We sell radio-control aircraft to club and league pilots, and want a ready-to-fly FPV racing quadcopter of our own. Our pilots crash every weekend, and lose heats to repairs and battery changes.

1. Volume: 3,000 a year.
2. Class: propellers up to 127 mm across with a 5 mm bore, and a 14.8 V battery.
3. Mass ready to fly, with battery: 800 g at most.
4. Full-throttle thrust: at least five times the weight.
5. Flight time: 0.06 hours at a race average of 350 W.
6. Size with propellers turning: within 350 mm wide, 320 mm long and 100 mm high, to fit our transport case.
7. A pilot must replace a broken arm or motor at the track in five minutes, with one hand tool and no soldering. We want one spare that suits any corner.
8. Battery change in ten seconds, without tools. It must not go in the wrong way round.
9. It takes the common race camera, 22 mm wide with M2 threads in its sides. The view must adjust by hand from level to at least 50 degrees up, and stay put in flight.
10. Marshals must tell craft apart by colour from ahead, behind and below, at 50 m in daylight.
11. No loose wiring outside, where gates and branches catch it.
12. Use is outdoors in dry weather, 0 to 40 °C, on grass and dust.
13. Factory cost: about US$250 with battery. Arms are what pilots will break most, so their cost counts most.

We assemble aircraft and electronics ourselves and have a general machine shop. Suppliers nearby offer plastics, rubber, castings, sheet metal, composites, printing, springs, extrusions, finishing, circuit boards and motor parts.

# The design

## What the racing asks of the structure

I aim for about 690 g, so each rotor carries 173 g in hover. At 30 A and 14.8 V a motor takes 444 W. If half of that reaches the air, a 127 mm disc gives (2 × 1.2 × 0.0127 × 222²)^⅓ = 11.5 N, or 6.8 times its share of the weight. So 11.5 N at the end of an arm is the flight load. A crash has no upper limit, so the arm is the part to lose.

## Main choices

| Question | Taken | Weighed against it | What settles it |
|---|---|---|---|
| Rotor positions | 185 mm across, 153 mm fore and aft | 170 mm square, same 240 mm diagonal | The square leaves under 1 mm between blade tips and nose |
| Arms | Four identical plug-in modules | One plate with all four arms | One broken arm would scrap the whole plate |
| Battery | Slides on rails into a blade connector | Strap and flying lead | A strap is slower and leaves wire outside |
| Plates | Phenolic laminate | Carbon laminate | Cost of the part that breaks most; carbon is far stiffer |
| Camera angle | Sprung balls in a holed plate | Friction screws | Screws need a tool |
| Motors | Own base and bell round a bought stator | Complete bought motors | Stock leads usually leave at the side; ours drop into the arm |

With 185 mm across, the tips pass 29 mm from the centre plane. At their height the body is at most 23.8 mm to a side, which leaves over 5 mm. Front and rear discs stand 26 mm apart.

## An arm that comes off with four screws

Each module holds motor, speed controller, lights and connector. Its 3 mm plate lies on a moulded trough, and its root slides between two body plates, in a slot 0.2 mm taller than itself. Two screws from above and two from below enter two aluminium standoffs, 65 mm from the motor axis.

Thrust bends the root with 11.5 × 65 = 750 N mm. The body plates take this as a couple 15 mm apart, about 50 N each, so the connector carries none of it. Across the standoff holes 18.9 mm of plate width remains: 750 / (18.9 × 3² / 6) = 26 MPa, against roughly 100 MPa for the laminate. The pressed-in standoffs raise the stress at the holes' edges, so fatigue there has yet to be worked out.

Stiffness is the weaker side. Alone, a plate 21 mm wide, free over the 60.5 mm outside the body plates and with a modulus of 7 GPa, bends about 2.6 mm at full thrust. The cover closes it into a box, but by how much that helps must be tested. Carbon of the same thickness is the fallback. A PET film already keeps the motor leads' joints off the plate, but must then cover the plug's joints at the root too.

## Rotor drive

A 22 × 6 mm stator wound for 2,300 rpm per volt gives 9.55 / 2,300 × 30 = 0.125 N m at 30 A, and 0.25 N m in 60 A bursts. A propeller that absorbs 350 W at 27,000 rpm needs 0.124 N m. Direct drive is enough, and a gearbox would add mass.

The air gap is only 0.2 mm, so both bearing seats and the stator seat are turned in one chucking. Two 684 bearings carry a hollow titanium shaft. An O-ring of 1 mm cord, squeezed to 0.78 mm, preloads them.

Six transistors heat each controller by an estimated 2.8 W at 30 A. A silicone pad of 17 × 11.5 × 0.5 mm at 3 W/m K costs 2.4 K; a finned spreader then passes the heat out through the cover.

## Ten seconds for a battery

The pack drops between the rails and slides 16 mm forward. Four lugs pass under hooks, and a sprung catch rises 1.6 mm behind its front wall. Pressing the button 2.2 mm frees it. The rear lugs are taller than the front hooks allow, so a reversed pack won't slide home. A foam pad holds the pack up against the hooks.

Four 1.8 Ah cells hold 26.6 Wh. With a fifth left in reserve, 21.3 Wh / 350 W = 3.65 minutes.

## Camera and inertial sensor

The camera turns on two brass bushes. On each side a ball drops into one of four holes, 20 degrees apart. At 5 N of spring force the two sides hold about 0.11 N m. The 12 g camera, if its centre of mass is 10 mm off the pivot, then slips only at about 90 g.

Pins between plate and camera would shut out every camera whose sides lack them. Epoxy bonds the plates to the camera's sides instead, under the M2 screws. At the plungers' upper limit of 10 N each side holds 111 N mm, which over a circle of 10 mm asks 2 × 111 / (π × 5³) = 0.57 MPa of the bond, against roughly 5 MPa on clean metal and 1 MPa on roughened plastic. A jig lines the plates up while the epoxy sets, before the camera goes into its bracket.

The sensor sits on a brass weight and four gel pads. With 1,225 N/m under 3.5 g it swings at 94 Hz, about half the rotors' expected rate in hover.

## Materials and processes at 3,000 a year

| Pieces | Material | Process and what it asks |
|---|---|---|
| Body and arm plates | phenolic laminate | Routed; flat outlines with round inner corners |
| Shell, deck, nose, tail, bracket, arm covers, battery cases | PC | Injection moulded; draft, and slides for side panels |
| Lenses, diffusers, light guide | PC | Injection moulded |
| Propellers | PC | Injection moulded; trailing edge at least 0.9 mm |
| Release button | PA6 | Injection moulded |
| Motor base, bell cap | aluminium 6061-T6 | Turned, then milled |
| Flux ring | steel 11SMnPb30 | Turned from tube |
| Shaft | titanium grade 2 | Turned, bearing journal ground |
| Pivot bush, bearing spacer | brass C360 | Turned |
| Index plate; sensor weight | stainless 304; brass C260 | Laser cut |
| Heat spreader | aluminium 6063-T6 | Sawn from extrusion |
| Release spring | stainless 304 | Coiled |
| Power key; pads; film | silicone; silicone and foam; PET | Moulded; die-cut |
| Circuit boards | FR4 | Etched and reflowed |

Moulds pay because the body has many curved pieces and each craft needs four arm covers. Printing them would be slow and weaker across layers. Stators, magnets, bearings, cells, camera, radios, antennas, connectors and screws are bought.

## Wiring without loose ends

Battery current passes through blades to the main board, then through four arm connectors. Motor leads drop through a slot under each motor. Six plugged leads serve camera, receiver, two headlights, video transmitter and tail light. One light board design serves nose and tail; the arm lights sit on the controllers and shine down.

## Building and servicing it

1. Build the motors, solder their leads to the controllers and close the arms.
2. Screw the shell to the bottom plate; fit the boards and plug in all six leads.
3. Add the top plate, camera bracket, button and deck, then the camera.
4. Fit nose, tail and video antenna.
5. Slide in the arms and tighten their root screws.
6. Insert the welded battery and check each motor's direction while the propellers are still off. Take it out, fit the propellers and put it back last, so that no motor can start while a hand fits them.

For the same reason the battery comes out before an arm change and goes back in last. An arm change repeats step 5; then a propeller of the right hand goes on, and the battery last. The direction check of step 6 is left out, since the other three propellers are still on. At every start the flight controller must send each speed controller the direction for its corner; as the motor leads are soldered in the same order in every arm, a spare arm then needs no setting. It must also hold the motors until the pilot arms them, as the power key lies between the propellers. Neither function is in the model yet.

The root screws take a 2 mm hex key and the propeller nut an 8 mm spanner, which would make two tools. So each craft is to come with one handle that has the hex key at one end and an 8 mm socket at the other, at a small extra cost. The model that follows shows the craft without this handle.

## Check against the brief

| Need | Verdict |
|---|---|
| 3,000 a year | Not shown: the processes suit it, but capacity for 66,000 turned pieces a year has to be worked out |
| Class | Met: 5 mm shafts, 14.8 V. Propellers: 126.9 mm as drawn, met only if the mould's tolerance adds under 0.1 mm |
| 800 g | Met: 692 g |
| Thrust five times weight | To be tested; 6.8 on paper, about 6 in balance, if the blades absorb the power |
| 0.06 h at 350 W | To be tested; 3.65 minutes against 3.6 |
| 350 × 320 × 100 mm | Met: 312 × 280 × 85 mm |
| Arm change | One tool: open until the handle with a 2 mm hex key and an 8 mm socket is in the model. No soldering: met, as a broken motor is changed with its arm. One spare for all corners: met in shape and plug; the setting of the motor's direction must be proved before release. Five minutes: to be tested |
| Battery change | No tools, one way round: met. Ten seconds: to be tested |
| Camera | Tilt by hand: met, 0 to 60 degrees in 20-degree steps. 22 mm camera: met for the one drawn, since the index plates are bonded on and need no pins; longer lenses must be checked against the nose. Hold in flight: to be tested, and with it that the plates don't slip before the balls do |
| Colours at 50 m | Lights face all three ways; range to be tested |
| No loose wiring | Met: every lead runs inside, and only the three antennas stand outside |
| Dry outdoor use | To be tested; the bearings have shields only, and the heat of controllers and cells at 40 °C isn't worked out yet |
| US$250 | Not costed; every part must be priced, the arm with its motor and controller first. Laminate plates, one arm for all corners and one shared light board serve it |

Weak spots:
- A broken camera takes its two index plates with it, and the next one needs a new pair bonded on.
- The cells must hold 26.6 Wh in 0.078 litres, or 340 Wh per litre, which is high for cells of this discharge rate. This stays open: a supplier must confirm such a cell, or the pack has to grow.
- The battery puts the centre of mass an estimated 9 mm behind the rotor centre, so the rear rotors carry about 56% of the weight. With the front ones held back to match, 2 × 11.5 / 0.56 = 41 N of thrust remains.
- The thick trailing edge costs some propeller efficiency.
- An upward blow of about 44 N at a motor can break the arm plate at its root. That is 6.5 times the weight, so a hard landing may do it: a thicker plate or carbon must be settled before release.

design.py (build123d, millimetres) builds the pieces and their assembly, and ends with product, the parts list, where each made piece names the folder of its shop programs. Its other words: bodies: what moves as one, the first standing still; joins: how the copies of a body hold; joints: a tree, each at 0 in the pose drawn; stops: copies that meet at the end of a range; followers: pushed along until they touch; springs: their two ends; cables: drawn only; order: each copy with the way it comes from, and how far; show: about six seconds of the product at work; yearly: how many are made in a year; spec: the ratings, loads, sizes and flows of such a product; drives: what moves each axis; balances: it walks, flies, swims or balances. Part 1 of 3:

FILE: design.py
"""FPV racing quadcopter with four plug-in arm modules and a slide-in battery. The nose points to -y."""

import functools
import math

from build123d import *


DRAFT = math.tan(math.radians(1))
SLIGHT = math.tan(math.radians(0.6))
WALL = 1.4
M3_CLEAR, M3_HEAD, M3_SINK, INSERT_M3, CLINCH_HOLE = 3.4, 6.72, 1.86, 4.0, 4.2
LOW_HEAD, LOW_SEAT = (6, 0.8), 0.9  # a flat M3 head, and the depth of its seat in a floor

# Rotors and arms. An arm's own frame has its origin on the motor axis, u outward and v across.
MOTOR_X, MOTOR_Y, SWEEP = 92.5, 76.5, 22
CORNERS = {"front left": (1, -1), "front right": (-1, -1), "rear right": (-1, 1), "rear left": (1, 1)}
BLADE_ANGLES = {"front left": -62, "front right": 62, "rear right": -62, "rear left": 59}
ROOT_U, SCREW_U, SCREW_V, PAD_R = -72, -65, 7.5, 14.3
ROOT_HALF, KNEE_U, KNEE_HALF = 15.3, -61, 12.7
ARM_EDGE = [(-54, 12.2), (-33, 11), (-8, 10.6)]
TIP_TAB, TIP_TAB_U = 9, 12
LEAD_SLOT = (-10.8, 4, 7)  # u, length and width of the slot for the motor leads
MOTOR_HOLES = [(r * math.cos(math.radians(a)), r * math.sin(math.radians(a))) for a, r in ((45, 8), (135, 9.5), (225, 8), (315, 9.5))]  # 16 x 19 M3 motor pattern
SHAFT_HOLE = 8

# Heights of the chassis
WASHER_H, BOTTOM_T, SHELL_H, TOP_T, ARM_T = 2.8, 2, 15.2, 2.5, 3
STANDOFF_L, ROOT_CHAMFER = 12, 1  # an arm's root is 0.2 lower than its slot, and has a lead-in
SHELL_Z = WASHER_H + BOTTOM_T
ARM_TOP = SHELL_Z + SHELL_H
ARM_Z = ARM_TOP - ARM_T
ROOT_Z = ARM_Z - STANDOFF_L
DECK_Z = ARM_TOP + TOP_T
DECK_T = 2
FLOOR_Z = DECK_Z + DECK_T
HALF, FRONT_Y, TAIL_Y, WAIST_Y = 23.7, -70, 79.4, 25.3
PLATE_R, EAR_U, EAR_V = 1.8, -60.5, 11.8


def pair(x, y):
    return [(x, y), (-x, y)]


FRONT_POSTS, REAR_POSTS = pair(7, -64.5), pair(16, 69)
BRACKET_NUTS, DECK_NUTS = pair(16, -39.4), pair(9, -10) + pair(9, 30)
STACK = 30.5  # the usual hole square of flight controllers
STACK_HOLES = pair(STACK / 2, STACK / 2) + pair(STACK / 2, -STACK / 2)
SPRUE_AT, SPRUE_RELIEF = (0, 4), 6.5  # a hole in each plate clears the gate scar of shell and deck
PLUG_WINDOW, WIRE_WINDOW, TAIL_NOTCH = (-25, 21, 15.4), (-41.7, 22, 10.4), (TAIL_Y, 8, 8)  # y, width, length

# Lower shell and tail
SHELL_WALL, SHELL_FLOOR, POST_D = 1.7, 1.2, 7.5
SIDE_PANEL, PANEL_R = [(-21, 6), (22.5, 6), (19.7, 15.2), (-19, 15.2)], (0.8, 0.8, 3.5, 3.5)
USB_Y, USB_WIDTH = 0, 12  # on the right side
SMA_Z, SMA_D = 11.5, 6.35  # SMA bulkhead jack, 1/4-36
SMA_FLANGE, SMA_SEAT_Y, SMA_OUT, SMA_WASHER, SMA_NUT = (9.5, 1.7), 77.6, 7.5, 0.5, 1.8
TAIL_END, TAIL_SCREW_Z, TAIL_LIGHT_Z = 84.5, 11.5, 19
TAIL_SCREWS = [(x, TAIL_SCREW_Z) for x, y in REAR_POSTS]
TAIL_LENS, TAIL_SEAT_Y, TAIL_VENTS = (19, 3.6), TAIL_END - 1.9, pair(7, SMA_Z) + pair(10.2, SMA_Z)

# Arm cover and what it holds
COVER_WALL, COVER_ROOT = 1.2, ROOT_U + 0.4  # the cover stands back, so that its gate scar clears the shell
COVER_EDGE = [(-54, 9.6), (-33, 7.2), (-8, 5.6)]
BELLY = [(-59.5, ROOT_Z), (-54, 8.2), (-22, 12), (-6, 12.8)]
CUP_Z, CUP_R, SCREW_SEAT_Z, LIMITER_D = 10.5, 4, 15, 4.5
DIFFUSER_U, DIFFUSER, STRIP_H, LAMPS_U = -29.9, (27, 9), 3.3, (-35, -25)
STANDOFF_AF, STANDOFF_SPIGOT = 5, 1.5
ESC_Z, ESC_T = 13.8, 1.2
ESC_HALF = [(-71.8, 6.8), (-68, 6.8), (-68, 4.6), (-62, 4.6), (-62, 9.3), (-52, 9.3), (-36, 8.7), (-18.8, 8.15)]
ESC_PHASES = [(-21.3, v) for v in (-5.4, 0, 5.4)]
ESC_LEDGES = [(-60, 7.6), (-60, -7.6), (-27, 7), (-27, -7)]
SPREADER_U, SPREADER, SPREADER_T = -55.2, (17.7, 12), 1.4  # under the controller, with its fins out in the propeller's wash
FINS, FIN_T, FIN_PITCH, FIN_H = 5, 0.9, 2.4, 4.5
PAD_SIZE, PAD_CORNER, PAD_T = (17, 11.5), 1, 0.5  # filled silicone, 3 W/m K, adhesive on both faces
FILM_U, FILM, FILM_T = -36, (46, 16), 0.125
PLUG_W, PLUG_H, PLUG_U, SOCKET_U, POWER_V, SIGNAL_PITCH = 13.6, 5, -69.8, -81, 4.6, 1.27  # arm connector
POWER_PIN, SIGNAL_PIN = 2.0, 0.65
PLUG_NOSE, PLUG_PLAY, PLUG_LEAD = (12, 3.4, 6), 0.15, 0.9

# Boards in the body
MAIN_Z, MAIN_T = 7.2, 1.6
MAIN_TOP = MAIN_Z + MAIN_T
MAIN_HALF = [(10, 50), (10, 54), (21.3, 54)]
SPACER_H = 4
FC_Z, FC_T, FC_SIZE = MAIN_TOP + SPACER_H, 1.0, (42, 37)
HEADER_AT = (15.25, 0)
IMU_AT, IMU_SIZE, IMU_T, IMU_RIBBON_Y = (0, 11.5), (12, 12), 0.8, 2.5
GEL, GEL_T, GEL_PITCH, WEIGHT, WEIGHT_T = 3.5, 2, 9, (14, 14), 1.9
WEIGHT_Z = FC_Z + FC_T + GEL_T
IMU_Z = WEIGHT_Z + WEIGHT_T
LIGHT_SIZE, LIGHT_T, LIGHT_SOCKET_H = (24, 5), 0.8, 2.3
BLADE_PLUG_Y, BLADE_PLUG = -27.7, (20, 8, 26.4)
BLADE_PINS, BLADE_PIN, DATA_PINS = (-6.2, 6.2), 4.0, (-0.9, 0.9)
BLADES, BLADE_Z = (-7.5, -4.5, 4.5, 7.5), 30.3
RECEIVER, RECEIVER_Z, TRANSMITTER_Y = (18, 9.5, 4), 31.5, 64.5

# Motor, heights from the top of the arm plate
BASE_R, RIM_R, RIM_H, BASE_FLOOR, SEAT_R, TUBE_R, TUBE_H = 14.2, 12.9, 4, 3, 6.1, 5.3, 11.6
ARCH_W, ARCH_H, ARCH_R, RIM_ANGLE = 5.6, 3.1, 7, 26
FLUTE_D, FLUTE_R, FLUTE_ANGLES = 1.6, 14.65, [45 + 90 * k + 7 * j for k in range(4) for j in range(-2, 3)]
BEARING_D, BEARING_BORE, BEARING_W, BEARING_Z = 9, 4, 4, (0.6, 7.6)  # 684 bearings
BEARING_SEAT, JOURNAL_D = BEARING_D - 0.01, BEARING_BORE - 0.01  # the outer rings are pressed in, and the shaft slides through the inner ones
BEARING_SPACER = (5.5, 4.1, 2.95)  # it backs the upper inner ring, and is short enough to leave the preload on the balls
O_RING, O_RING_ROOM = 1, 0.78  # squeezed under the lower inner ring, it preloads both bearings
STATOR_R, STATOR_Z, STATOR_H, SLOTS, TOOTH = 11, 5, 6, 12, 1.6
RING_R, RING_BORE_R, RING_Z, RING_H = 14, 12.9, 4.4, 8.5
MAGNETS, MAGNET_H, MAGNET_ANGLE, AIR_GAP, SPIGOT_H = 14, 7, 21, 0.2, 1.5
COMB_H, COMB_NOTCH = 1.5, MAGNET_ANGLE + 0.4  # teeth under the cap's spigot space the magnets
CAP_Z, CAP_ROOF, CAP_BORE_R, CAP_RIM, CAP_TOP = RING_Z + RING_H, 13.1, 11.9, 14.4, 15.7
SPOKES, SPOKE_W, WINDOW_R, WINDOW_Z = 6, 3.4, 9.2, 12.8
SHAFT_D, SHAFT_Z, SHAFT_TOP, SHAFT_BORE, COLLAR_D, THREAD_Z = 5, BEARING_Z[0] - O_RING_ROOM, 30, 2.05, 5.6, 20.5  # M5 propeller thread
FLANGE_D, FLANGE_Z = 7.6, 12.1  # the propeller nut clamps hub and cap against this flange
HUB_D, HUB_H, HUB_BORE, NUT_H = 13.4, 6.5, 5.1, 7.1
# Blade stations: radius, chord, blade angle, thickness. The tips are as thin as the mould fills
BLADE = [(5, 9.5, 32, 2.6), (11, 11.5, 32, 2.2), (19, 14.2, 27, 1.9), (28, 16.4, 23, 1.7), (38, 16.6, 20.5, 1.6), (48, 14.4, 18, 1.5), (57, 10.2, 15.5, 1.4), (63.4, 5.2, 14, 1.3)]
AEROFOIL = [(0, 0), (0.025, 0.4), (0.1, 0.76), (0.3, 1), (0.55, 0.88), (0.8, 0.52), (1, 0)]  # share of the chord from the nose, share of the thickness
NOSE_LAND, CAMBER, CHORD_Z = 0.15, 0.03, HUB_H / 2
TRAILING_EDGE = 0.9  # the thinnest that the mould fills

# Body sections: y, foot (half width, z), widest, side top (half width, z), crease (half width, z), crown
NOSE = [(-91, 16, 8.2, 17.8, 17.4, 36.6, 15.4, 39, 40.4), (-78, 19.3, 6.9, 21.5, 21, 39.2, 16.4, 43.6, 46.5), (-64, 22.2, 5.2, 23.5, 23.1, 42, 17.4, 47.7, 50.8),
        (-50, 23, 4.6, 23.7, 23.4, 44.3, 17.9, 50.1, 52.7), (-35, 23.4, 4.2, 23.8, 23.5, 45.7, 18.2, 51.8, 54.1)]
HOOD = [(-45, 45.2, 18.3, 50.4, 52.7), (-23.7, 46.4, 17.9, 53.9, 56.1), (81, 46.4, 17.9, 53.9, 56.1)]
PACK = [(-24, 20.4, 50.5, 17.7, 54.2, 56.1), (-13, 20.1, 53.1, 17.4, 56.8, 58.6), (2, 19.7, 55, 17.2, 58.2, 59.7), (26, 19.4, 55.6, 17, 58.6, 60),
        (55, 19, 55.2, 16.7, 58.1, 59.5), (82, 18.6, 54.2, 16.2, 57.1, 58.4)]
NOSE_RIDGE, PACK_RIDGE = (1.7, 1.1), (0.8, 0.6)  # the step from the crease up to the roof panel

# Nose
SEAM_Y, SEAM_LEAN, SKIRT_Z = -43, 0.195, 25.35
FACET = [(10.4, -81.6, 7.2), (18, -79.8, 7.2), (14.6, -89, 38.8)]  # inner chin, outer chin and tip of a cheek
SCOOP_TOP, SCOOP_HALF, SCOOP_FLARE, SCOOP_LEAN = (-62.8, 50.4), 8.6, 0.23, 0.05
SCOOP = [(-73.6, 0), (-76.8, 33), (-74.6, 44), (-67, 48.9), (-61.6, 49.9), (-58, 56)]
TIP_BEVEL = (-88.6, 37.6, 48)  # y, z and slope of the bevel over each headlight
SLOT_R, SLOT_UP, SLOT_DOWN = 8.1, 57, -32
CHEEK_PANEL, PANEL_X = [(-65.5, 23.2), (-24, 23.2), (-20.7, 25.4), (-34.4, 42.2), (-60.2, 38.6)], 22.55
NOSE_SCREW, POD_X = (-48.6, 33.5), 21.15
LENS = [(11.2, 8.3), (18, 8.3), (19.2, 16), (19.1, 26), (17.7, 36.4), (14.9, 36.4)]
LENS_WINDOW, LENS_T = [(12.9, 11.4), (16.4, 11.4), (17.3, 31.6), (15.2, 31.6)], 1.2
HEADLIGHT_AT, WEB_Z = (15.3, -77, 21.5), (10.2, 32.8)

# Camera tilt
PIVOT_Y, PIVOT_Z, TILT, TILT_STEP = -63, 36.5, 60, 20
CAMERA_W, LENS_REACH = 22, 24.7
INDEX_T, INDEX_R, INDEX_HUB, EAR_R, DETENT_R, DETENT_ANGLE, DETENT_D = 1.21, 11.7, 8.1, 11, 9.5, -20, 1.9
LEDGE = (-3.7, -0.7)  # the two faces of the tilt's stop, ahead of the pivot
CHEEK_X, CHEEK_T, BUSH_L, BUSH_FLANGE = 12.4, 2.4, 2.75, 0.8
PIVOT_CORE, PIVOT_BORE, BUSH_D = 3.6, 4, 3.97  # cored, then reamed
BALL_D, PLUNGER_D, PLUNGER_CORE, PLUNGER_L = 2.5, 4, 3.3, 8

# Deck and battery catch
RAIL_X, RAIL_Z, RAIL_Y, HOOD_Y, HOOD_Z = 21.35, 33.7, -15, -23.7, 46.3
RAIL_POCKETS, POCKET_Z, POCKET_SHEAR = [(-11.4, 17.3), (20.8, 43.2), (46.9, 61.4), (64.9, 74.4)], (25.2, 30.4), 3
RAIL_NOTCH_Y = 32.4
LUGS = [(1, 27), (62, 29.4)]  # y and top; the tall rear lugs pass under no front hook, which keys the pack
LUG_L, LUG_X, LUG_RAMP, LUG_CHAMFER, HOOK_X, PACK_TRAVEL, STOP = 6, 21.2, (2, 0.7), 1.2, 19.8, 16, (7, 1.8)
FOAM_Y, FOAM, FOAM_SEAT = 32, (10, 40, 1), 0.4  # squeezed by 30%, it holds the pack up against the hooks
SLEEVE_FOOT, SLEEVE_TIP, SLEEVE_D = (19.3, -31.8, 51.9), (23.1, -20, 85), 3.6
SLEEVE_HOLE, SLEEVE_SEAT = (4, 13.5), 3.4  # the seat's start above the sleeve's foot, its length, and its tight bore
SLEEVE_FLANGE = (4.8, -5.7, -7)  # its diameter, top and underside
BUTTON_Y, BUTTON, BUTTON_TOP, BUTTON_SLOPE, COLLAR_Z, BUTTON_TRAVEL = -31.1, (19.4, 7.8), 56.4, 10, 49, 2.2
CATCH_Z, CATCH_W, NOTCH_Z, CATCH_BITE, CATCH_WALL, CATCH_RAMP = 43.4, 14, 46, 1.6, 2.6, math.tan(math.radians(35))
LEG_X, LEG, GUIDE_Z = 9.1, (2.4, 2.6), 43.5  # the button's two legs and their guides
SPRING_Z, SPRING_L, SPRING_D, SPRING_WIRE = 43, 11.5, 4.4, 0.55  # 5 N to start the button, 8 N at its stop
BRIDGE_Y, BRIDGE_Z, BRIDGE_TOP = -34, 35.5, 37

# Battery
PACK_Y, PACK_END, PACK_Z, RIM_Z, PACK_HALF, TRAY_HALF, CASE_WALL = -23.4, 80.6, 24.7, 33.9, 21.1, 19.6, 1.2
TRAY_T, PACK_PLAY = 1.1, 0.3  # the tray's floor, and the room between it and the floor of the deck's bay
TRAY_FLOOR, BAY_Z = PACK_Z + TRAY_T, PACK_Z - PACK_PLAY
FLANK = [(-11, 35), (69, 35), (63.5, 51), (-6.5, 51)]
FLANK_FLOOR, FLANK_R = [(-7.5, 36.4), (65, 36.4), (59.5, 48.6), (-1.5, 48.2)], (0.6, 0.6, 3, 3)
CORNER_NOTCH, NOTCH_DEPTH = [(76.2, 36.5), (82, 36.3), (82, 52.2), (74.2, 52)], 0.8
GAUGE_Y, GAUGE, GAUGE_Z = -13.4, (24.6, 10.4), 56.7
KEY_Y, KEY, LAMP_Y, LAMPS_X, LAMP = -11.8, (11.2, 4.4), -16.3, (-9, -3, 3, 9), (3.4, 1.4)
VENT, VENT_PITCH, VENTS = [(10.4, 12.2), (13.4, 21.9), (6.2, 21.9), (4.8, 18.3)], 14.5, 4
CELL, CELL_FRONT, TAB, TAB_Z = (8, 81, 30.2), -6.7, (0.3, 1.2, 6), 7
CELL_Y, CELL_Z = CELL_FRONT + CELL[1] / 2, TRAY_FLOOR + CELL[2] / 2
THERMISTOR, THERMISTOR_Z = (0.5, 25, 3.6), 52.7  # between the two inner cells
CELLS_X = [k * CELL[0] + math.copysign(THERMISTOR[0] / 2, k) for k in (-1.5, -0.5, 0.5, 1.5)]
TAPS_X = [(a + b) / 2 for a, b in zip(CELLS_X, CELLS_X[1:])]
SOCKET = (20, 7.2, 9.5)
POWER_Y, POWER_T, POWER_SIZE, POWER_Z = PACK_Y + SOCKET[1], 2, (32.6, 25), TRAY_FLOOR + 12.5
TAB_PADS = pair(12.2, 47)
BULKHEAD_Y, BULKHEAD_T, BULKHEAD_Z, WEB_X = -11.4, 2, (44.4, 50.8), 15.5  # between cells and power board, lower where the two straps cross it
BMS_Y, BMS_Z, BMS_T, BMS_SIZE = -14.4, 52.2, 1.0, (30, 12)
BMS_POSTS, SWITCH_H = pair(13.5, -18.9) + pair(13.5, -9.9), 1.6
BMS_REST_X, BMS_REST_T = (3.9, 7.1), 1.7  # two rests on the bulkhead hold the management board against its posts and take the push on the key
CELL_PAD = (5.5, 7, 3)  # between the tabs of each cell, squeezed by a tenth against the bulkhead
KEY_WEB, KEY_FOOT_X = (18, 5.8, GAUGE_Z - CASE_WALL - BMS_Z - BMS_T - SWITCH_H - 0.2), 8  # it lies 0.2 over the switch
RIBBON_Y, RIBBON_Z, TAP_Y = -19, 49.3, -9.6  # where the leads between cells and boards end

# Video antenna
STEM_D, STEM_Y, STEM_R, STEM_LEAN = 3.8, 99.5, 18, 21
ANTENNA_NUT_Y = TAIL_END + SMA_WASHER + SMA_NUT + 0.4


# ---------------------------------------------------------------- helpers
def polar(r, angle):
    return r * math.cos(math.radians(angle)), r * math.sin(math.radians(angle))


def spot(axis, point, at):
    """A point of a section square to an axis. X: (y, z); Y: (x, z); Z: (x, y)."""
    a, b = point
    return Vector({"X": (at, a, b), "Y": (a, at, b), "Z": (a, b, at)}[axis])


def inset(points, d):
    """The polygon with every side moved inward by d."""
    area = sum(a[0] * b[1] - b[0] * a[1] for a, b in zip(points, points[1:] + points[:1]))
    out = []
    for before, here, after in zip(points[-1:] + points, points, points[1:] + points[:1]):
        m, n = [Vector(p[1] - q[1], q[0] - p[0]).normalized() for p, q in ((before, here), (here, after))]
        corner = Vector(here) + (m + n) * (math.copysign(1, area) * d / (1 + m.dot(n)))
        out.append((corner.X, corner.Y))
    return out


def lofted(axis, *sections):
    """A flat-sided solid through polygons, each given as (points, place on the axis)."""
    return Solid.make_loft([Wire.make_polygon([spot(axis, p, at) for p in points]) for points, at in sections], ruled=True)


def prism(axis, points, start, end, draft=0.0):
    """A polygon drawn along an axis; it narrows from start to end by the draft."""
    return lofted(axis, (points, start), (inset(points, draft * abs(end - start)), end))


def oblong(a0, a1, b0, b1):
    return [(a0, b0), (a1, b0), (a1, b1), (a0, b1)]


def peg(axis, centre, start, end, d, draft=0.0):
    """A round pin along an axis, d across at its start."""
    a, b = spot(axis, centre, start), spot(axis, centre, end)
    plane, length = Plane(a, z_dir=b - a), abs(end - start)
    return Solid.make_cone(d / 2, d / 2 - draft * length, length, plane) if draft else Solid.make_cylinder(d / 2, length, plane)


def rounded(axis, centre, size, r, start, end, draft=0.0):
    """A rectangle with round corners drawn along an axis, of that size at its start."""
    a, b = spot(axis, centre, start), spot(axis, centre, end)
    with BuildPart() as block:
        with BuildSketch(Plane(a, x_dir=(0, 1, 0) if axis == "X" else (1, 0, 0), z_dir=b - a)):
            RectangleRounded(*size, r)
        extrude(amount=abs(end - start), taper=math.degrees(math.atan(draft)))
    return block.part.solid()


def blended(points, radii):
    """A flat wire through points, with a radius at each."""
    wire = Wire.make_polygon(points)
    for point, r in zip(points, radii):
        wire = wire.fillet_2d(r, [wire.vertices().sort_by_distance(point)[0]])
    return wire


def hexagon(centre, across):
    """With its flats toward y."""
    return [(centre[0] + x, centre[1] + y) for x, y in (polar(across / math.sqrt(3), 60 * k) for k in range(6))]


def symmetric(half):
    """The whole outline from its half on the +x side."""
    return half + [(-x, y) for x, y in reversed(half)]


def about_u(half):
    """The whole outline of an arm's piece from its half on the +v side."""
    return half + [(u, -v) for u, v in reversed(half)]


def sides(solid):
    return [solid, solid.mirror(Plane.YZ)]


def turned(profile):
    """A solid of revolution about z from (radius, z) points."""
    with BuildPart() as body:
        with BuildSketch(Plane.XZ):
            Polygon(*profile, align=None)
        revolve(axis=Axis.Z)
    return body.part


def floor_screw_hole(at):
    """Through the floor of deck or bracket, with a seat for a flat head."""
    return [peg("Z", at, DECK_Z, FLOOR_Z, M3_CLEAR), peg("Z", at, FLOOR_Z, FLOOR_Z - LOW_SEAT, LOW_HEAD[0] + 0.5, DRAFT)]


def arm_xy(u, v, corner=(1, 1)):
    """Where a point of an arm lies in plan."""
    p = arm_place(corner) * Pos(u, v)
    return p.position.X, p.position.Y


def arm_place(corner):
    x, y = polar(1, SWEEP)
    return Location((corner[0] * MOTOR_X, corner[1] * MOTOR_Y, 0), (0, 0, math.degrees(math.atan2(corner[1] * y, corner[0] * x))))


def fore(points):
    """The rear arm's points, mirrored to the front."""
    return [(x, -y) for x, y in reversed(points)]


def seam_y(z):
    return SEAM_Y + SEAM_LEAN * (z - DECK_Z)


def tilt_yz(r, angle):
    """A point about the camera's pivot; the angle runs from the rear upward."""
    y, z = polar(r, angle)
    return PIVOT_Y + y, PIVOT_Z + z


def body_section(y, foot, side_top, crease, crown, bulge, ridge, widest=None):
    """A section of the body: flat bottom, two sides, two round shoulders, and a crowned roof that stands on a small step."""
    flanks = []
    for s in (1, -1):
        f, t, c, r = [Vector(s * x, y, z) for x, z in (foot, side_top, crease, (crease[0] - ridge[0], crease[1] + ridge[1]))]
        shoulder = (t + c) / 2 + Vector(s * (c.Z - t.Z), 0, abs(t.X - c.X)) * bulge
        side = Edge.make_three_point_arc(f, (s * widest, y, 0.4 * f.Z + 0.6 * t.Z), t) if widest else Edge.make_line(f, t)
        flanks.append([side, Edge.make_three_point_arc(t, shoulder, c), Edge.make_line(c, r)])
    roof = Edge.make_three_point_arc((-r.X, y, r.Z), (0, y, crown), r)
    return Wire([Edge.make_line(f, (-f.X, y, f.Z)), *flanks[0], roof, *flanks[1][::-1]])


# ---------------------------------------------------------------- chassis
STANDOFFS = [(SCREW_U, SCREW_V), (SCREW_U, -SCREW_V)]
ROOT_SCREWS = [arm_xy(*at, corner) for corner in CORNERS.values() for at in STANDOFFS]


def chassis_outline():
    ear = [(HALF, WAIST_Y), arm_xy(EAR_U, -EAR_V), arm_xy(EAR_U, EAR_V)]
    with BuildSketch() as outline:
        Polygon(*symmetric([(21.5, FRONT_Y), (22.9, -64.9), *fore(ear), *ear, (HALF, 65.2), (HALF, TAIL_Y)]), align=None)
        fillet(outline.vertices(), PLATE_R)
    return outline.sketch


def make_bottom_plate():
    with BuildPart() as plate:
        extrude(chassis_outline(), BOTTOM_T, dir=(0, 0, 1))
        with Locations(*ROOT_SCREWS, *FRONT_POSTS, *REAR_POSTS, *STACK_HOLES):
            Hole(M3_CLEAR / 2)
        with Locations(SPRUE_AT):
            Hole(SPRUE_RELIEF / 2)
    return plate.part


def make_top_plate():
    with BuildPart() as plate:
        extrude(chassis_outline(), TOP_T, dir=(0, 0, 1))
        with Locations(*ROOT_SCREWS, *FRONT_POSTS, *REAR_POSTS):
            Hole(M3_CLEAR / 2)
        with Locations(*BRACKET_NUTS, *DECK_NUTS):
            Hole(CLINCH_HOLE / 2)
        with Locations(SPRUE_AT):
            Hole(SPRUE_RELIEF / 2)
        with BuildSketch():
            for y, width, length in (PLUG_WINDOW, WIRE_WINDOW, TAIL_NOTCH):
                with Locations((0, y)):
                    RectangleRounded(width, length, PLATE_R)
        extrude(amount=TOP_T, mode=Mode.SUBTRACT)
        fillet([edge for edge in plate.edges().filter_by(Axis.Z).group_by(Axis.Y)[-1] if abs(edge.center().X) < TAIL_NOTCH[1]], 1)
    return plate.part


def shell_outline():
    socket = [(HALF, WAIST_Y), arm_xy(ROOT_U - 0.2, -ROOT_HALF), arm_xy(ROOT_U - 0.2, ROOT_HALF + 0.3)]
    return symmetric([(21.3, FRONT_Y), (22.4, -64.7), *fore(socket), *socket, (HALF - 0.1, 64.9), (HALF - 0.1, TAIL_Y)])


def shell_room(grow=0.0):
    """The inside of the lower shell."""
    return prism("Z", inset(shell_outline(), SHELL_WALL - grow), ARM_TOP, SHELL_Z + SHELL_FLOOR - grow, SLIGHT)


def shell_notches():
    """Ways for the arm sockets, the antenna jack and the USB plug, open at the top."""
    arm = prism("Z", oblong(ROOT_U - 4, ROOT_U + 1, -PLUG_W / 2 - 0.5, PLUG_W / 2 + 0.5), ARM_TOP, MAIN_TOP - 0.3, DRAFT)
    return [*[arm.moved(arm_place(corner)) for corner in CORNERS.values()],
            prism("Z", oblong(-3.5, 3.5, TAIL_Y - 3, TAIL_Y + 1), ARM_TOP, SMA_Z - 3.4, SLIGHT),
            prism("Z", oblong(-HALF - 1, -HALF + 3, USB_Y - USB_WIDTH / 2, USB_Y + USB_WIDTH / 2), ARM_TOP, FC_Z - 2.2, DRAFT)]


def shell_under_holes():
    posts = [peg("Z", at, SHELL_Z, SHELL_Z + 4.5, INSERT_M3 + 0.02, SLIGHT).fuse(peg("Z", at, SHELL_Z + 4.5, ARM_TOP - 4.5, 3.5, SLIGHT)) for at in FRONT_POSTS + REAR_POSTS]
    return posts + [peg("Z", at, SHELL_Z, MAIN_Z, M3_CLEAR) for at in STACK_HOLES]


def tail_screw_holes():
    return [peg("Y", at, TAIL_Y + 1, TAIL_Y - 7, 1.9, SLIGHT) for at in TAIL_SCREWS]


def tail_air_holes():
    """Through the shell's rear wall, ahead of the tail cover's vents."""
    return [rounded("Y", at, (4.4, 7), 0.8, TAIL_Y + 1, TAIL_Y - SHELL_WALL - 0.3, DRAFT) for at in pair(9, SMA_Z)]


def make_lower_shell():
    with BuildPart() as shell:
        add(prism("Z", shell_outline(), ARM_TOP, SHELL_Z, SLIGHT))
        add(shell_room(), mode=Mode.SUBTRACT)
        add([peg("Z", at, SHELL_Z, ARM_TOP, POST_D, SLIGHT) for at in FRONT_POSTS + REAR_POSTS])
        add([peg("Z", at, SHELL_Z, MAIN_Z, 7, DRAFT) for at in STACK_HOLES])
        add([prism("Z", oblong(x - 0.6, x + 0.6, FRONT_Y + 1, y - 2.6), SHELL_Z + 0.5, ARM_TOP - 1, SLIGHT) for x, y in FRONT_POSTS])
        add([prism("Z", oblong(x - 2.2, x + 2.2, y + 2.6, TAIL_Y - 1), SHELL_Z + 0.5, TAIL_SCREW_Z + 2.2, SLIGHT) for x, y in REAR_POSTS])
        key = SMA_FLANGE[0] / 2 + 0.05  # two ribs keep the jack's flange from turning
        add(sides(prism("Z", oblong(key, key + 1.3, SMA_SEAT_Y - 2.4, TAIL_Y - 1), SHELL_Z + 0.5, SMA_Z + key, SLIGHT)))
        add([peg("Z", at, ARM_TOP, ARM_TOP - 4.5, INSERT_M3 + 0.02, SLIGHT) for at in FRONT_POSTS + REAR_POSTS], mode=Mode.SUBTRACT)
        add(shell_under_holes() + tail_screw_holes() + tail_air_holes() + shell_notches(), mode=Mode.SUBTRACT)
        rims = [blended([(HALF - depth, *p) for p in inset(SIDE_PANEL, 0.7 * depth)], PANEL_R) for depth in (0, 0.7)]
        add(sides(Solid.make_loft(rims, ruled=True)), mode=Mode.SUBTRACT)
    return shell.part


def tail_body(t=0.0):
    """The tail cover's outside, or with t its inside."""
    rim = inset(symmetric([(21, WASHER_H + 0.2), (HALF - 0.2, WASHER_H + 2.5), (HALF - 0.2, FLOOR_Z - 2.5), (21, FLOOR_Z - 0.2)]), t)
    end = inset(symmetric([(18, WASHER_H + 1.2), (19.8, WASHER_H + 3), (19.8, FLOOR_Z - 2.7), (18, FLOOR_Z - 0.6)]), t)
    return lofted("Y", (rim, TAIL_Y), (end, TAIL_END - t))


def tail_openings():
    """Screw wells, the antenna jack, the lens, and vents that let the transmitter's cooling air out."""
    wells = [peg("Y", at, TAIL_END, TAIL_SEAT_Y, 4.7, DRAFT).fuse(peg("Y", at, TAIL_SEAT_Y, TAIL_Y, 2.6, SLIGHT)) for at in TAIL_SCREWS]
    vents = [rounded("Y", at, (1.7, 7), 0.7, TAIL_END, TAIL_END - WALL, 3 * DRAFT) for at in TAIL_VENTS]
    return [*wells, *vents, peg("Y", (0, SMA_Z), TAIL_END, TAIL_Y, SMA_D + 0.35, SLIGHT), rounded("Y", (0, TAIL_LIGHT_Z), TAIL_LENS, 1.5, TAIL_END, TAIL_END - WALL, 0.2)]


def make_tail_cover():
    with BuildPart() as cover:
        add(tail_body())
        add(tail_body(WALL), mode=Mode.SUBTRACT)
        add([peg("Y", at, TAIL_END - 1, TAIL_Y, 7.2, DRAFT) for at in TAIL_SCREWS])
        add(peg("Y", (0, SMA_Z), TAIL_END - 1, TAIL_Y, SMA_FLANGE[0], DRAFT))  # the jack's nut clamps this boss and the shell's wall
        add([rounded("Y", at, (1.8, LIGHT_SIZE[1] - 0.4), 0.4, TAIL_END - 1, TAIL_Y + 0.4 + LIGHT_T, DRAFT) for at in pair(11, TAIL_LIGHT_Z)])
        add(tail_openings(), mode=Mode.SUBTRACT)
    return cover.part


def make_tail_lens():
    with BuildPart() as lens:
        add(rounded("Z", (0, 0), [s - 0.06 for s in TAIL_LENS], 1.47, 0, -WALL, 0.2))
    return lens.part


# ---------------------------------------------------------------- arm module
def arm_outline(edge, root=ROOT_U, narrow=0.0, t=0.0, z=0.0):
    """The arm in plan without its motor pad: a flared root, then a long hollow curve."""
    half = [(root + narrow + t, ROOT_HALF - narrow - 1.25 * t), (KNEE_U - 0.2 * t, KNEE_HALF - narrow - t), *[(u, v - t) for u, v in edge]]
    a, b = [[Vector(u, s * v, z) for u, v in half] for s in (1, -1)]
    flank = lambda p: [Edge.make_line(p[0], p[1]), Edge.make_line(p[1], p[2]), Edge.make_three_point_arc(*p[2:])]
    return Wire([Edge.make_line(b[0], a[0]), *flank(a), Edge.make_line(a[-1], b[-1]), *flank(b)[::-1]])


def arm_plate_outline():
    with BuildSketch() as outline:
        add(Face(arm_outline(ARM_EDGE)))
        Circle(PAD_R)
        fillet([v for v in outline.vertices() if -12 < v.X < 0 and abs(v.Y) > 5], 6)
        with Locations((TIP_TAB_U + 2, 0)):
            RectangleRounded(4, TIP_TAB + 0.4, 1.7, mode=Mode.SUBTRACT)
        fillet([v for v in outline.vertices() if v.X < ROOT_U + 0.1], 1)
    return outline.sketch


def make_arm_plate():
    with BuildPart() as plate:
        extrude(arm_plate_outline(), ARM_T, dir=(0, 0, 1))
        add(prism("Y", [(ROOT_U, ARM_T - ROOT_CHAMFER), (ROOT_U + ROOT_CHAMFER, ARM_T), (ROOT_U, ARM_T)], -20, 20), mode=Mode.SUBTRACT)
        with Locations(*STANDOFFS):
            Hole(CLINCH_HOLE / 2)
        with Locations(*MOTOR_HOLES):
            Hole(M3_CLEAR / 2)
        Hole(SHAFT_HOLE / 2)
        with BuildSketch():
            with Locations((LEAD_SLOT[0], 0)):
                RectangleRounded(*LEAD_SLOT[1:], PLATE_R)
        extrude(amount=ARM_T, mode=Mode.SUBTRACT)
    return plate.part


def cover_body(t=0.0):
    """The arm cover's outside, or with t its inside: a sloping trough with a lead-in at its root, and the cup under the motor."""
    with BuildPart() as body:
        add(Solid.make_loft([arm_outline(COVER_EDGE, COVER_ROOT, 0.2, t, ROOT_Z), arm_outline(ARM_EDGE, COVER_ROOT, 0, t, ARM_Z)], ruled=True))
        belly = [(ROOT_U - 1, ROOT_Z + 0.9 + t), (ROOT_U + 2, ROOT_Z + t), *[(u - 0.3 * t, z + t) for u, z in BELLY], (BELLY[-1][0], ARM_Z + 1), (ROOT_U - 1, ARM_Z + 1)]
        add(prism("Y", belly, -20, 20), mode=Mode.INTERSECT)
        with BuildSketch(Plane.XZ) as cup:
            Polygon((0, CUP_Z + t), (PAD_R - 0.5 - t, CUP_Z + t), (PAD_R - t, ARM_Z), (0, ARM_Z), align=None)
            fillet(cup.vertices().group_by(Axis.Y)[0].sort_by(Axis.X)[-1], CUP_R - t)
        revolve(axis=Axis.Z)
    return body.part


BELLY_SLOPE = math.atan2(BELLY[2][1] - BELLY[1][1], BELLY[2][0] - BELLY[1][0])
DIFFUSER_PLACE = Location((DIFFUSER_U, 0, BELLY[1][1] + (DIFFUSER_U - BELLY[1][0]) * math.tan(BELLY_SLOPE)), (0, -math.degrees(BELLY_SLOPE), 0))


def cover_under_holes():
    """What the outer half of the mould forms: screw wells, seats of the limiters, and the windows of fins and diffuser."""
    wells = [peg("Z", at, CUP_Z - 1, SCREW_SEAT_Z, 6.3, DRAFT).fuse(peg("Z", at, SCREW_SEAT_Z, ARM_Z, LIMITER_D - 0.06)) for at in MOTOR_HOLES]
    span = (FINS - 1) * FIN_PITCH + FIN_T
    fins = prism("Z", inset(oblong(SPREADER_U, SPREADER_U + span, -SPREADER[1] / 2, SPREADER[1] / 2), -0.3), ROOT_Z + 1, ESC_Z - 2.8, DRAFT)
    return wells + [fins, rounded("Z", (0, 0), [s + 0.35 for s in DIFFUSER], 3.17, -0.7, COVER_WALL + 0.2, 0.25).moved(DIFFUSER_PLACE)]


def cover_plug_notch():
    return prism("Z", oblong(ROOT_U - 1, COVER_ROOT + 2, -PLUG_W / 2 - 0.2, PLUG_W / 2 + 0.2), ARM_Z, MAIN_TOP, DRAFT)


def make_arm_cover():
    with BuildPart() as cover:
        add(cover_body())
        with BuildPart(mode=Mode.SUBTRACT):
            add(cover_body(COVER_WALL))
            add([peg("Z", at, CUP_Z, ARM_Z, 8.7, DRAFT) for at in MOTOR_HOLES], mode=Mode.SUBTRACT)
            add([peg("Z", at, ROOT_Z, MAIN_TOP - 0.2, STANDOFF_AF + 3.2, DRAFT) for at in STANDOFFS], mode=Mode.SUBTRACT)
            add(prism("Z", oblong(TIP_TAB_U, 16, -6, 6), CUP_Z, ARM_Z, SLIGHT), mode=Mode.SUBTRACT)
            add([prism("Z", oblong(u - 0.7, u + 0.7, math.copysign(abs(v) - 0.8, v), math.copysign(14, v)), ROOT_Z, ESC_Z, SLIGHT) for u, v in ESC_LEDGES], mode=Mode.SUBTRACT)
        with BuildPart():  # the tab that clocks the cover in the plate's tip
            add(peg("Z", (0, 0), ARM_Z, ARM_TOP - 0.1, 2 * PAD_R, DRAFT))
            add(rounded("Z", (TIP_TAB_U + 2.2, 0), (4.2, TIP_TAB), 1.6, ARM_Z, ARM_TOP, DRAFT), mode=Mode.INTERSECT)
        add([prism("Z", hexagon(at, STANDOFF_AF - 0.06), ROOT_Z, ARM_Z) for at in STANDOFFS], mode=Mode.SUBTRACT)
        add(cover_under_holes() + [cover_plug_notch()], mode=Mode.SUBTRACT)
    return cover.part


def diffuser_room():
    return rounded("Z", (0, 0), [s - 2.8 for s in DIFFUSER], 1.6, COVER_WALL, COVER_WALL - STRIP_H, 0.15)


def make_arm_diffuser():
    with BuildPart() as diffuser:
        add(rounded("Z", (0, 0), [s - 0.06 for s in DIFFUSER], 2.97, 0, COVER_WALL, 0.25))
        add(rounded("Z", (0, 0), [s - 0.06 for s in DIFFUSER], 2.97, 0, -STRIP_H, 0.25))
        add(diffuser_room(), mode=Mode.SUBTRACT)
    return diffuser.part


def flat_piece(size, r, t):
    with BuildPart() as piece:
        with BuildSketch():
            RectangleRounded(*size, r)
        extrude(amount=t)
    return piece.part


def spreader_section():
    """An extrusion, seen along its length: a flat back with a row of fins at one end."""
    with BuildSketch() as section:
        Rectangle(SPREADER[0], SPREADER_T, align=(Align.MIN, Align.MAX))
        with Locations(*[(k * FIN_PITCH, 0) for k in range(FINS)]):
            Rectangle(FIN_T, SPREADER_T + FIN_H, align=(Align.MIN, Align.MAX))
        fillet(section.vertices(), 0.4)
    return section.sketch


def make_heat_spreader():
    with BuildPart() as spreader:
        extrude(spreader_section(), SPREADER[1] / 2, both=True)
    return spreader.part


def make_thermal_pad():
    return flat_piece(PAD_SIZE, PAD_CORNER, PAD_T)


def make_insulating_film():
    return flat_piece(FILM, PAD_CORNER, FILM_T)


def connector_pins(u):
    """Power and signal pins of an arm connector, as (u, v, hole)."""
    signals = [(u + i * SIGNAL_PITCH / 2, j * SIGNAL_PITCH / 2, SIGNAL_PIN) for i in (-1, 1) for j in (-1, 1)]
    return [(u, POWER_V, POWER_PIN), (u, -POWER_V, POWER_PIN), *signals]


def bare_board(outline, r, t, holes=()):
    with BuildPart() as board:
        with BuildSketch() as sheet:
            Polygon(*outline, align=None)
            turns = [(Vector(b) - Vector(a)).get_angle(Vector(c) - Vector(b)) for a, b, c in zip(outline[-1:] + outline, outline, outline[1:] + outline[:1])]
            fillet([sheet.vertices().sort_by_distance(corner)[0] for corner, turn in zip(outline, turns) if turn > 10], r)
            for x, y, d in holes:
                with Locations((x, y)):
                    Circle(d / 2, mode=Mode.SUBTRACT)
        extrude(amount=t, dir=(0, 0, 1))
    return board.part


def centred(size):
    return oblong(-size[0] / 2, size[0] / 2, -size[1] / 2, size[1] / 2)


def make_speed_controller():
    return bare_board(about_u(ESC_HALF), 1, ESC_T, connector_pins(PLUG_U) + [(u, v, POWER_PIN) for u, v in ESC_PHASES])


def make_arm_plug():
    with BuildPart() as plug:
        add(prism("Z", oblong(ROOT_U, ROOT_U + 4, -PLUG_W / 2, PLUG_W / 2), MAIN_TOP, ESC_Z))
        *size, length = PLUG_NOSE
        add(rounded("X", (0, MAIN_TOP + PLUG_H / 2), size, 1.2, ROOT_U, ROOT_U - length))
        chamfer(plug.faces().sort_by(Axis.X)[0].edges(), PLUG_LEAD)
        add([peg("Z", (u, v), ESC_Z, ESC_Z + ESC_T + 0.4, d - 0.15) for u, v, d in connector_pins(PLUG_U)])
    return plug.part


def make_arm_socket():
    with BuildPart() as socket:
        add(prism("Z", oblong(SOCKET_U - 2.5, ROOT_U - 0.2, -PLUG_W / 2, PLUG_W / 2), MAIN_TOP, MAIN_TOP + PLUG_H))
        *size, length = [s + 2 * PLUG_PLAY for s in PLUG_NOSE]
        add(rounded("X", (0, MAIN_TOP + PLUG_H / 2), size, 1.3, ROOT_U, ROOT_U - length), mode=Mode.SUBTRACT)
        chamfer(socket.faces().sort_by(Axis.X)[-1].inner_wires()[0].edges(), 0.5)
        add([peg("Z", (u, v), MAIN_TOP, MAIN_Z - 0.4, d - 0.15) for u, v, d in connector_pins(SOCKET_U)])
    return socket.part


# ---------------------------------------------------------------- motor and propeller
def wedge(angle, half_angle, reach=20):
    return [(0, 0), polar(reach, angle - half_angle), polar(reach, angle + half_angle)]


def base_profile():
    seat, waist = BEARING_SEAT / 2, BEARING_D / 2 - 0.5
    lower, upper = BEARING_Z[0] + BEARING_W, BEARING_Z[1]
    return [(seat + 0.3, 0), (BASE_R, 0), (BASE_R, RIM_H), (SEAT_R, RIM_H), (SEAT_R, STATOR_Z), (TUBE_R, STATOR_Z), (TUBE_R, TUBE_H - 0.2), (TUBE_R - 0.2, TUBE_H),
            (seat + 0.3, TUBE_H), (seat, TUBE_H - 0.3), (seat, upper), (waist, upper), (waist, lower), (seat, lower), (seat, 0.3)]


def make_motor_base():
    with BuildPart() as base:
        add(turned(base_profile()))
        with BuildSketch(Plane.XY.offset(BASE_FLOOR)):  # room for the windings, open between the four rim lands
            Circle(BASE_R + 1)
            with BuildSketch(mode=Mode.SUBTRACT):
                for k in range(4):
                    Polygon(*wedge(90 * k, RIM_ANGLE), align=None)
                Circle(RIM_R, mode=Mode.SUBTRACT)
            Circle(SEAT_R, mode=Mode.SUBTRACT)
        extrude(amount=RIM_H, mode=Mode.SUBTRACT)
        with BuildSketch():  # arches for air and leads
            with PolarLocations(ARCH_R + 6, 4):
                SlotOverall(12, ARCH_W)
        extrude(amount=ARCH_H, mode=Mode.SUBTRACT)
        with Locations(*[polar(FLUTE_R, a) for a in FLUTE_ANGLES]):
            Hole(FLUTE_D / 2)
        with Locations(*MOTOR_HOLES):
            Hole(1.5)
    return base.part


def cap_profile():
    spigot, pilot, bore, seat = RING_BORE_R + 0.03, RING_BORE_R - 0.07, SHAFT_D / 2, CAP_Z - SPIGOT_H
    return [(bore + 0.3, CAP_ROOF), (CAP_BORE_R, CAP_ROOF), (CAP_BORE_R, seat - COMB_H), (pilot, seat - COMB_H), (pilot, seat - 0.3), (spigot, seat), (spigot, CAP_Z), (RING_R, CAP_Z),
            (RING_R, CAP_RIM - 0.3), (RING_R - 0.3, CAP_RIM), (CAP_BORE_R, CAP_RIM), (WINDOW_R - 0.2, CAP_TOP - 0.4), (7.6, CAP_TOP - 0.4), (7.2, CAP_TOP), (bore, CAP_TOP), (bore, CAP_ROOF + 0.3)]


def cap_windows():
    with BuildSketch() as windows:
        Circle(RING_R + 1.5)
        Circle(WINDOW_R, mode=Mode.SUBTRACT)
        with PolarLocations(RING_R, SPOKES):
            Rectangle(RING_R, SPOKE_W, mode=Mode.SUBTRACT)
        fillet([v for v in windows.vertices() if math.hypot(v.X, v.Y) < WINDOW_R + 0.1], 1.7)
    return windows.sketch


def make_bell_cap():
    with BuildPart() as cap:
        add(turned(cap_profile()))
        extrude(cap_windows().moved(Pos(0, 0, WINDOW_Z)), CAP_TOP, dir=(0, 0, 1), mode=Mode.SUBTRACT)
        add([prism("Z", wedge(360 * k / MAGNETS, COMB_NOTCH / 2), RING_Z, CAP_Z - SPIGOT_H) for k in range(MAGNETS)], mode=Mode.SUBTRACT)
    return cap.part


def ring_profile():
    return [(RING_BORE_R, RING_Z), (RING_R - 0.2, RING_Z), (RING_R, RING_Z + 0.2), (RING_R, CAP_Z), (RING_BORE_R + 0.15, CAP_Z), (RING_BORE_R, CAP_Z - 0.15)]


def make_flux_ring():
    with BuildPart() as ring:
        add(turned(ring_profile()))
    return ring.part

def shaft_profile():
    journal, seat, bore = JOURNAL_D / 2, SHAFT_D / 2 + 0.015, SHAFT_BORE / 2
    return [(1.25, SHAFT_Z), (journal - 0.3, SHAFT_Z), (journal, SHAFT_Z + 0.3), (journal, TUBE_H), (COLLAR_D / 2, TUBE_H),
            (COLLAR_D / 2, FLANGE_Z), (FLANGE_D / 2, FLANGE_Z), (FLANGE_D / 2, CAP_ROOF), (seat, CAP_ROOF), (seat, CAP_TOP),
            (SHAFT_D / 2, CAP_TOP + 0.5), (SHAFT_D / 2, SHAFT_TOP - 0.5), (SHAFT_D / 2 - 0.5, SHAFT_TOP), (bore, SHAFT_TOP), (bore, SHAFT_Z + 6), (1.25, SHAFT_Z + 6)]


def make_motor_shaft():
    with BuildPart() as shaft:
        add(turned(shaft_profile()))
    return shaft.part


def make_bearing_spacer():
    return make_tube(*BEARING_SPACER[:2], 0, BEARING_SPACER[2])


def make_magnet():
    """Magnetised through its thickness; north and south alternate round the ring."""
    with BuildPart() as magnet:
        with BuildSketch(Plane.XY.offset(CAP_Z - SPIGOT_H - MAGNET_H)):
            Circle(RING_BORE_R - 0.03)
            Circle(STATOR_R + AIR_GAP, mode=Mode.SUBTRACT)
            Polygon(*wedge(0, MAGNET_ANGLE / 2), align=None, mode=Mode.INTERSECT)
        extrude(amount=MAGNET_H)
    return magnet.part


def make_stator_core():
    with BuildPart() as core:
        with BuildSketch(Plane.XY.offset(STATOR_Z)):
            Circle(STATOR_R)
            Circle(STATOR_R - 0.7, mode=Mode.SUBTRACT)
            with PolarLocations(STATOR_R, SLOTS, 180 / SLOTS):
                Rectangle(3, 1.4, mode=Mode.SUBTRACT)
            with PolarLocations(8.5, SLOTS):
                Rectangle(4.2, TOOTH)
            Circle(6.7)
            Circle(TUBE_R + 0.02, mode=Mode.SUBTRACT)
        extrude(amount=STATOR_H)
        add(peg("Z", (0, 0), STATOR_Z, STATOR_Z + 0.3, 2 * TUBE_R + 0.5, 1), mode=Mode.SUBTRACT)
    return core.part


def make_stator_winding():
    with BuildPart() as coil:
        with BuildSketch(Plane(origin=(7, 0, STATOR_Z + STATOR_H / 2), x_dir=(0, 1, 0), z_dir=(1, 0, 0))):
            RectangleRounded(3.6, STATOR_H + 3, 1.5)
            Rectangle(TOOTH, STATOR_H, mode=Mode.SUBTRACT)
        extrude(amount=3.1)
    with BuildPart() as winding:
        with PolarLocations(0, SLOTS):
            add(coil.part)
        add(turned([(7.2, STATOR_Z - 1.2), (8, STATOR_Z - 1.2), (8, STATOR_Z - 0.4), (7.2, STATOR_Z - 0.4)]))  # links between the coils
    return winding.part


def blade_line(station):
    """Trailing edge, middle and leading edge of an anticlockwise blade's camber line, as (y, z)."""
    r, chord, angle, thickness = station
    y, z = polar(chord / 2, angle)
    return (-y, CHORD_Z - z), (0, CHORD_Z + CAMBER * chord), (y, CHORD_Z + z)


def blade_section(station):
    """An aerofoil about the camber line: a round nose, thickest at 30% of the chord, and a taper to the trailing edge."""
    r, chord, angle, thickness = station
    camber = Edge.make_three_point_arc(*[(r, y, z) for y, z in blade_line(station)[::-1]])
    edge = lambda along: NOSE_LAND + (TRAILING_EDGE - NOSE_LAND) * along
    rise = lambda along, share: (edge(along) + share * (thickness / math.cos(math.radians(angle)) - edge(along))) / 2
    knots = [math.sqrt(along) for along, share in AEROFOIL]
    back, face = [[camber @ along + (0, 0, s * rise(along, share)) for along, share in AEROFOIL] for s in (1, -1)]
    return Wire([Edge.make_spline(back, parameters=knots), Edge.make_line(back[-1], face[-1]), Edge.make_spline(face, parameters=knots), Edge.make_line(face[0], back[0])])


@functools.cache
def make_ccw_propeller():
    with BuildPart() as propeller:
        add(turned([(HUB_BORE / 2, 0), (HUB_D / 2 - 0.1, 0), (HUB_D / 2, HUB_H / 2), (HUB_D / 2 - 0.1, HUB_H), (HUB_BORE / 2, HUB_H)]))
        with PolarLocations(0, 2):
            add(Solid.make_loft([blade_section(station) for station in BLADE]))
    return propeller.part


def make_cw_propeller():
    with BuildPart() as propeller:
        add(make_ccw_propeller())
        mirror(about=Plane.XZ, mode=Mode.REPLACE)
    return propeller.part


# ---------------------------------------------------------------- nose and camera
def facet_plane(side=1):
    """The front of the left or right cheek, with its normal outward."""
    chin, corner, tip = [Vector(side * x, y, z) for x, y, z in FACET]
    return Plane(chin, x_dir=(corner - chin) * side, z_dir=(corner - chin).cross(tip - chin) * side)


def scoop(t=0.0):
    """The notch between the two cheeks, which ends in a sunk brow over the lens."""
    half = lambda y, z: SCOOP_HALF + t + SCOOP_FLARE * (SCOOP_TOP[0] - y) + SCOOP_LEAN * (z - SCOOP_TOP[1])
    with BuildPart() as notch:
        with BuildSketch(Plane.YZ):
            with BuildLine():
                p = [(y + t * dy, z - t * dz) for (y, z), (dy, dz) in zip(SCOOP, ((1, 0), (1, 0), (0.85, 0.55), (0.3, 0.95), (0.7, 0.9), (1, 0.3)))]
                Polyline(*p[3:], (-95, p[-1][1]), (-95, 0), p[0], p[1])
                ThreePointArc(*p[1:4])
            make_face()
        extrude(amount=30, both=True)
        add(lofted("Z", *[(symmetric([(half(y, z), y) for y in (-96, -55)]), z) for z in (-1, 60)]), mode=Mode.INTERSECT)
    return notch.part


def pod_x(y):
    """The flat inside each wall of the nose, which seats on the bracket."""
    return POD_X + SLIGHT * (y - NOSE_SCREW[0])


@functools.cache
def nose_body(t=0.0):
    """The nose's outside, or with t its inside, running past the open rear."""
    with BuildPart() as body:
        add(Solid.make_loft([body_section(y, (wf - t, zf + t), (ws - t, zs - 0.5 * t), (wc - 0.4 * t, zc - 1.05 * t), zt - 1.07 * t, 0.19, NOSE_RIDGE, wm - t) for y, wf, zf, wm, ws, zs, wc, zc, zt in NOSE]))
        for side in (1, -1):
            split(bisect_by=facet_plane(side).offset(-t), keep=Keep.BOTTOM)
        add(scoop(t), mode=Mode.SUBTRACT)
        if t:
            add(prism("Z", symmetric([(pod_x(y) + WALL - t, y) for y in (-95, -30)]), 0, 60), mode=Mode.INTERSECT)
    return body.part


def behind_nose():
    """All that lies behind the nose's rim."""
    skirt = SKIRT_Z + SLIGHT * (SEAM_Y - FRONT_Y)
    return prism("X", [(FRONT_Y - 0.1, -30), (0, -30), (0, 90), (seam_y(90) - 0.1, 90), (seam_y(skirt) - 0.1, skirt), (FRONT_Y - 0.1, SKIRT_Z)], -60, 60)


def nose_openings():
    """The slot that the lens sweeps, and the windows behind the headlight lenses."""
    ends = [tilt_yz(40, 180 - angle) for angle in (SLOT_UP, SLOT_DOWN)]
    pivot = Vector(0, PIVOT_Y, PIVOT_Z)
    with BuildPart() as slot:
        add(prism("X", [(PIVOT_Y, PIVOT_Z), *ends], -SLOT_R, SLOT_R))
        add([Solid.make_cylinder(SLOT_R, 40, Plane(pivot, x_dir=(1, 0, 0), z_dir=Vector(0, *end) - pivot)) for end in ends])
    window = lofted("Y", (inset(LENS_WINDOW, -0.1), -91), (inset(LENS_WINDOW, 0.02), -80))
    return [slot.part, *sides(window)]


def cheek_panels():
    """The sunk panel on each side, which runs across the seam of nose and deck."""
    return sides(lofted("X", (inset(CHEEK_PANEL, -0.3), HALF + 0.3), (inset(CHEEK_PANEL, 1.4), PANEL_X)))


def nose_screw_holes():
    return sides(peg("X", NOSE_SCREW, HALF + 1, POD_X - 0.6, 2.4))


def make_nose_canopy():
    with BuildPart() as nose:
        add(nose_body())
        with BuildPart(mode=Mode.SUBTRACT):
            add(nose_body(WALL))
            for z in WEB_Z:  # seats of the headlight boards
                add(sides(prism("Y", oblong(8, 24, z - 0.7, z + 0.7), -90, HEADLIGHT_AT[1] - LIGHT_T, SLIGHT)), mode=Mode.SUBTRACT)
        add([behind_nose(), *nose_openings(), *cheek_panels(), *nose_screw_holes()], mode=Mode.SUBTRACT)
        y, z, slope = TIP_BEVEL
        split(bisect_by=Plane((0, y, z), z_dir=(0, *polar(1, 90 + slope))), keep=Keep.BOTTOM)
    return nose.part


def on_facet(points):
    """Points seen from the front, as (x, z), in the facet's own coordinates."""
    plane = facet_plane()
    found = [plane.to_local_coords(plane.intersect(Axis((x, 0, z), (0, 1, 0)))) for x, z in points]
    return [(p.X, p.Y) for p in found]


def make_left_headlight_lens():
    with BuildPart() as lens:
        add(prism("Z", on_facet(LENS), 0, LENS_T, 0.3))
        spigot = inset(on_facet(LENS_WINDOW), 0.3)
        add(prism("Z", [(x, y + math.copysign(0.4, 15 - y)) for x, y in spigot], 0, -0.9, 2 * DRAFT))
    return lens.part


def make_right_headlight_lens():
    with BuildPart() as lens:
        add(make_left_headlight_lens())
        mirror(about=Plane.YZ, mode=Mode.REPLACE)
    return lens.part


def make_light_board():
    return bare_board(centred(LIGHT_SIZE), 0.8, LIGHT_T)


DETENT_AT = tilt_yz(DETENT_R, DETENT_ANGLE)


def bracket_side_holes():
    outer = POD_X + 1
    holes = [peg("X", (PIVOT_Y, PIVOT_Z), outer, CHEEK_X - 1, PIVOT_CORE), peg("X", DETENT_AT, outer, CHEEK_X - 1, PLUNGER_CORE), peg("X", NOSE_SCREW, outer, POD_X - 6.3, 3)]
    return [side for hole in holes for side in sides(hole)]


def bridge_room():
    """Room for the battery plug, open below and behind."""
    return prism("Z", oblong(-BLADE_PLUG[0] / 2 - 0.4, BLADE_PLUG[0] / 2 + 0.4, BLADE_PLUG_Y - BLADE_PLUG[1] / 2 - 0.4, HOOD_Y + 2), DECK_Z, BRIDGE_Z, SLIGHT)


def sill_z(x):
    """The top of the bracket outside its cheeks, which falls outward for the mould's slide."""
    return SKIRT_Z - 0.05 + SLIGHT * (POD_X - x)
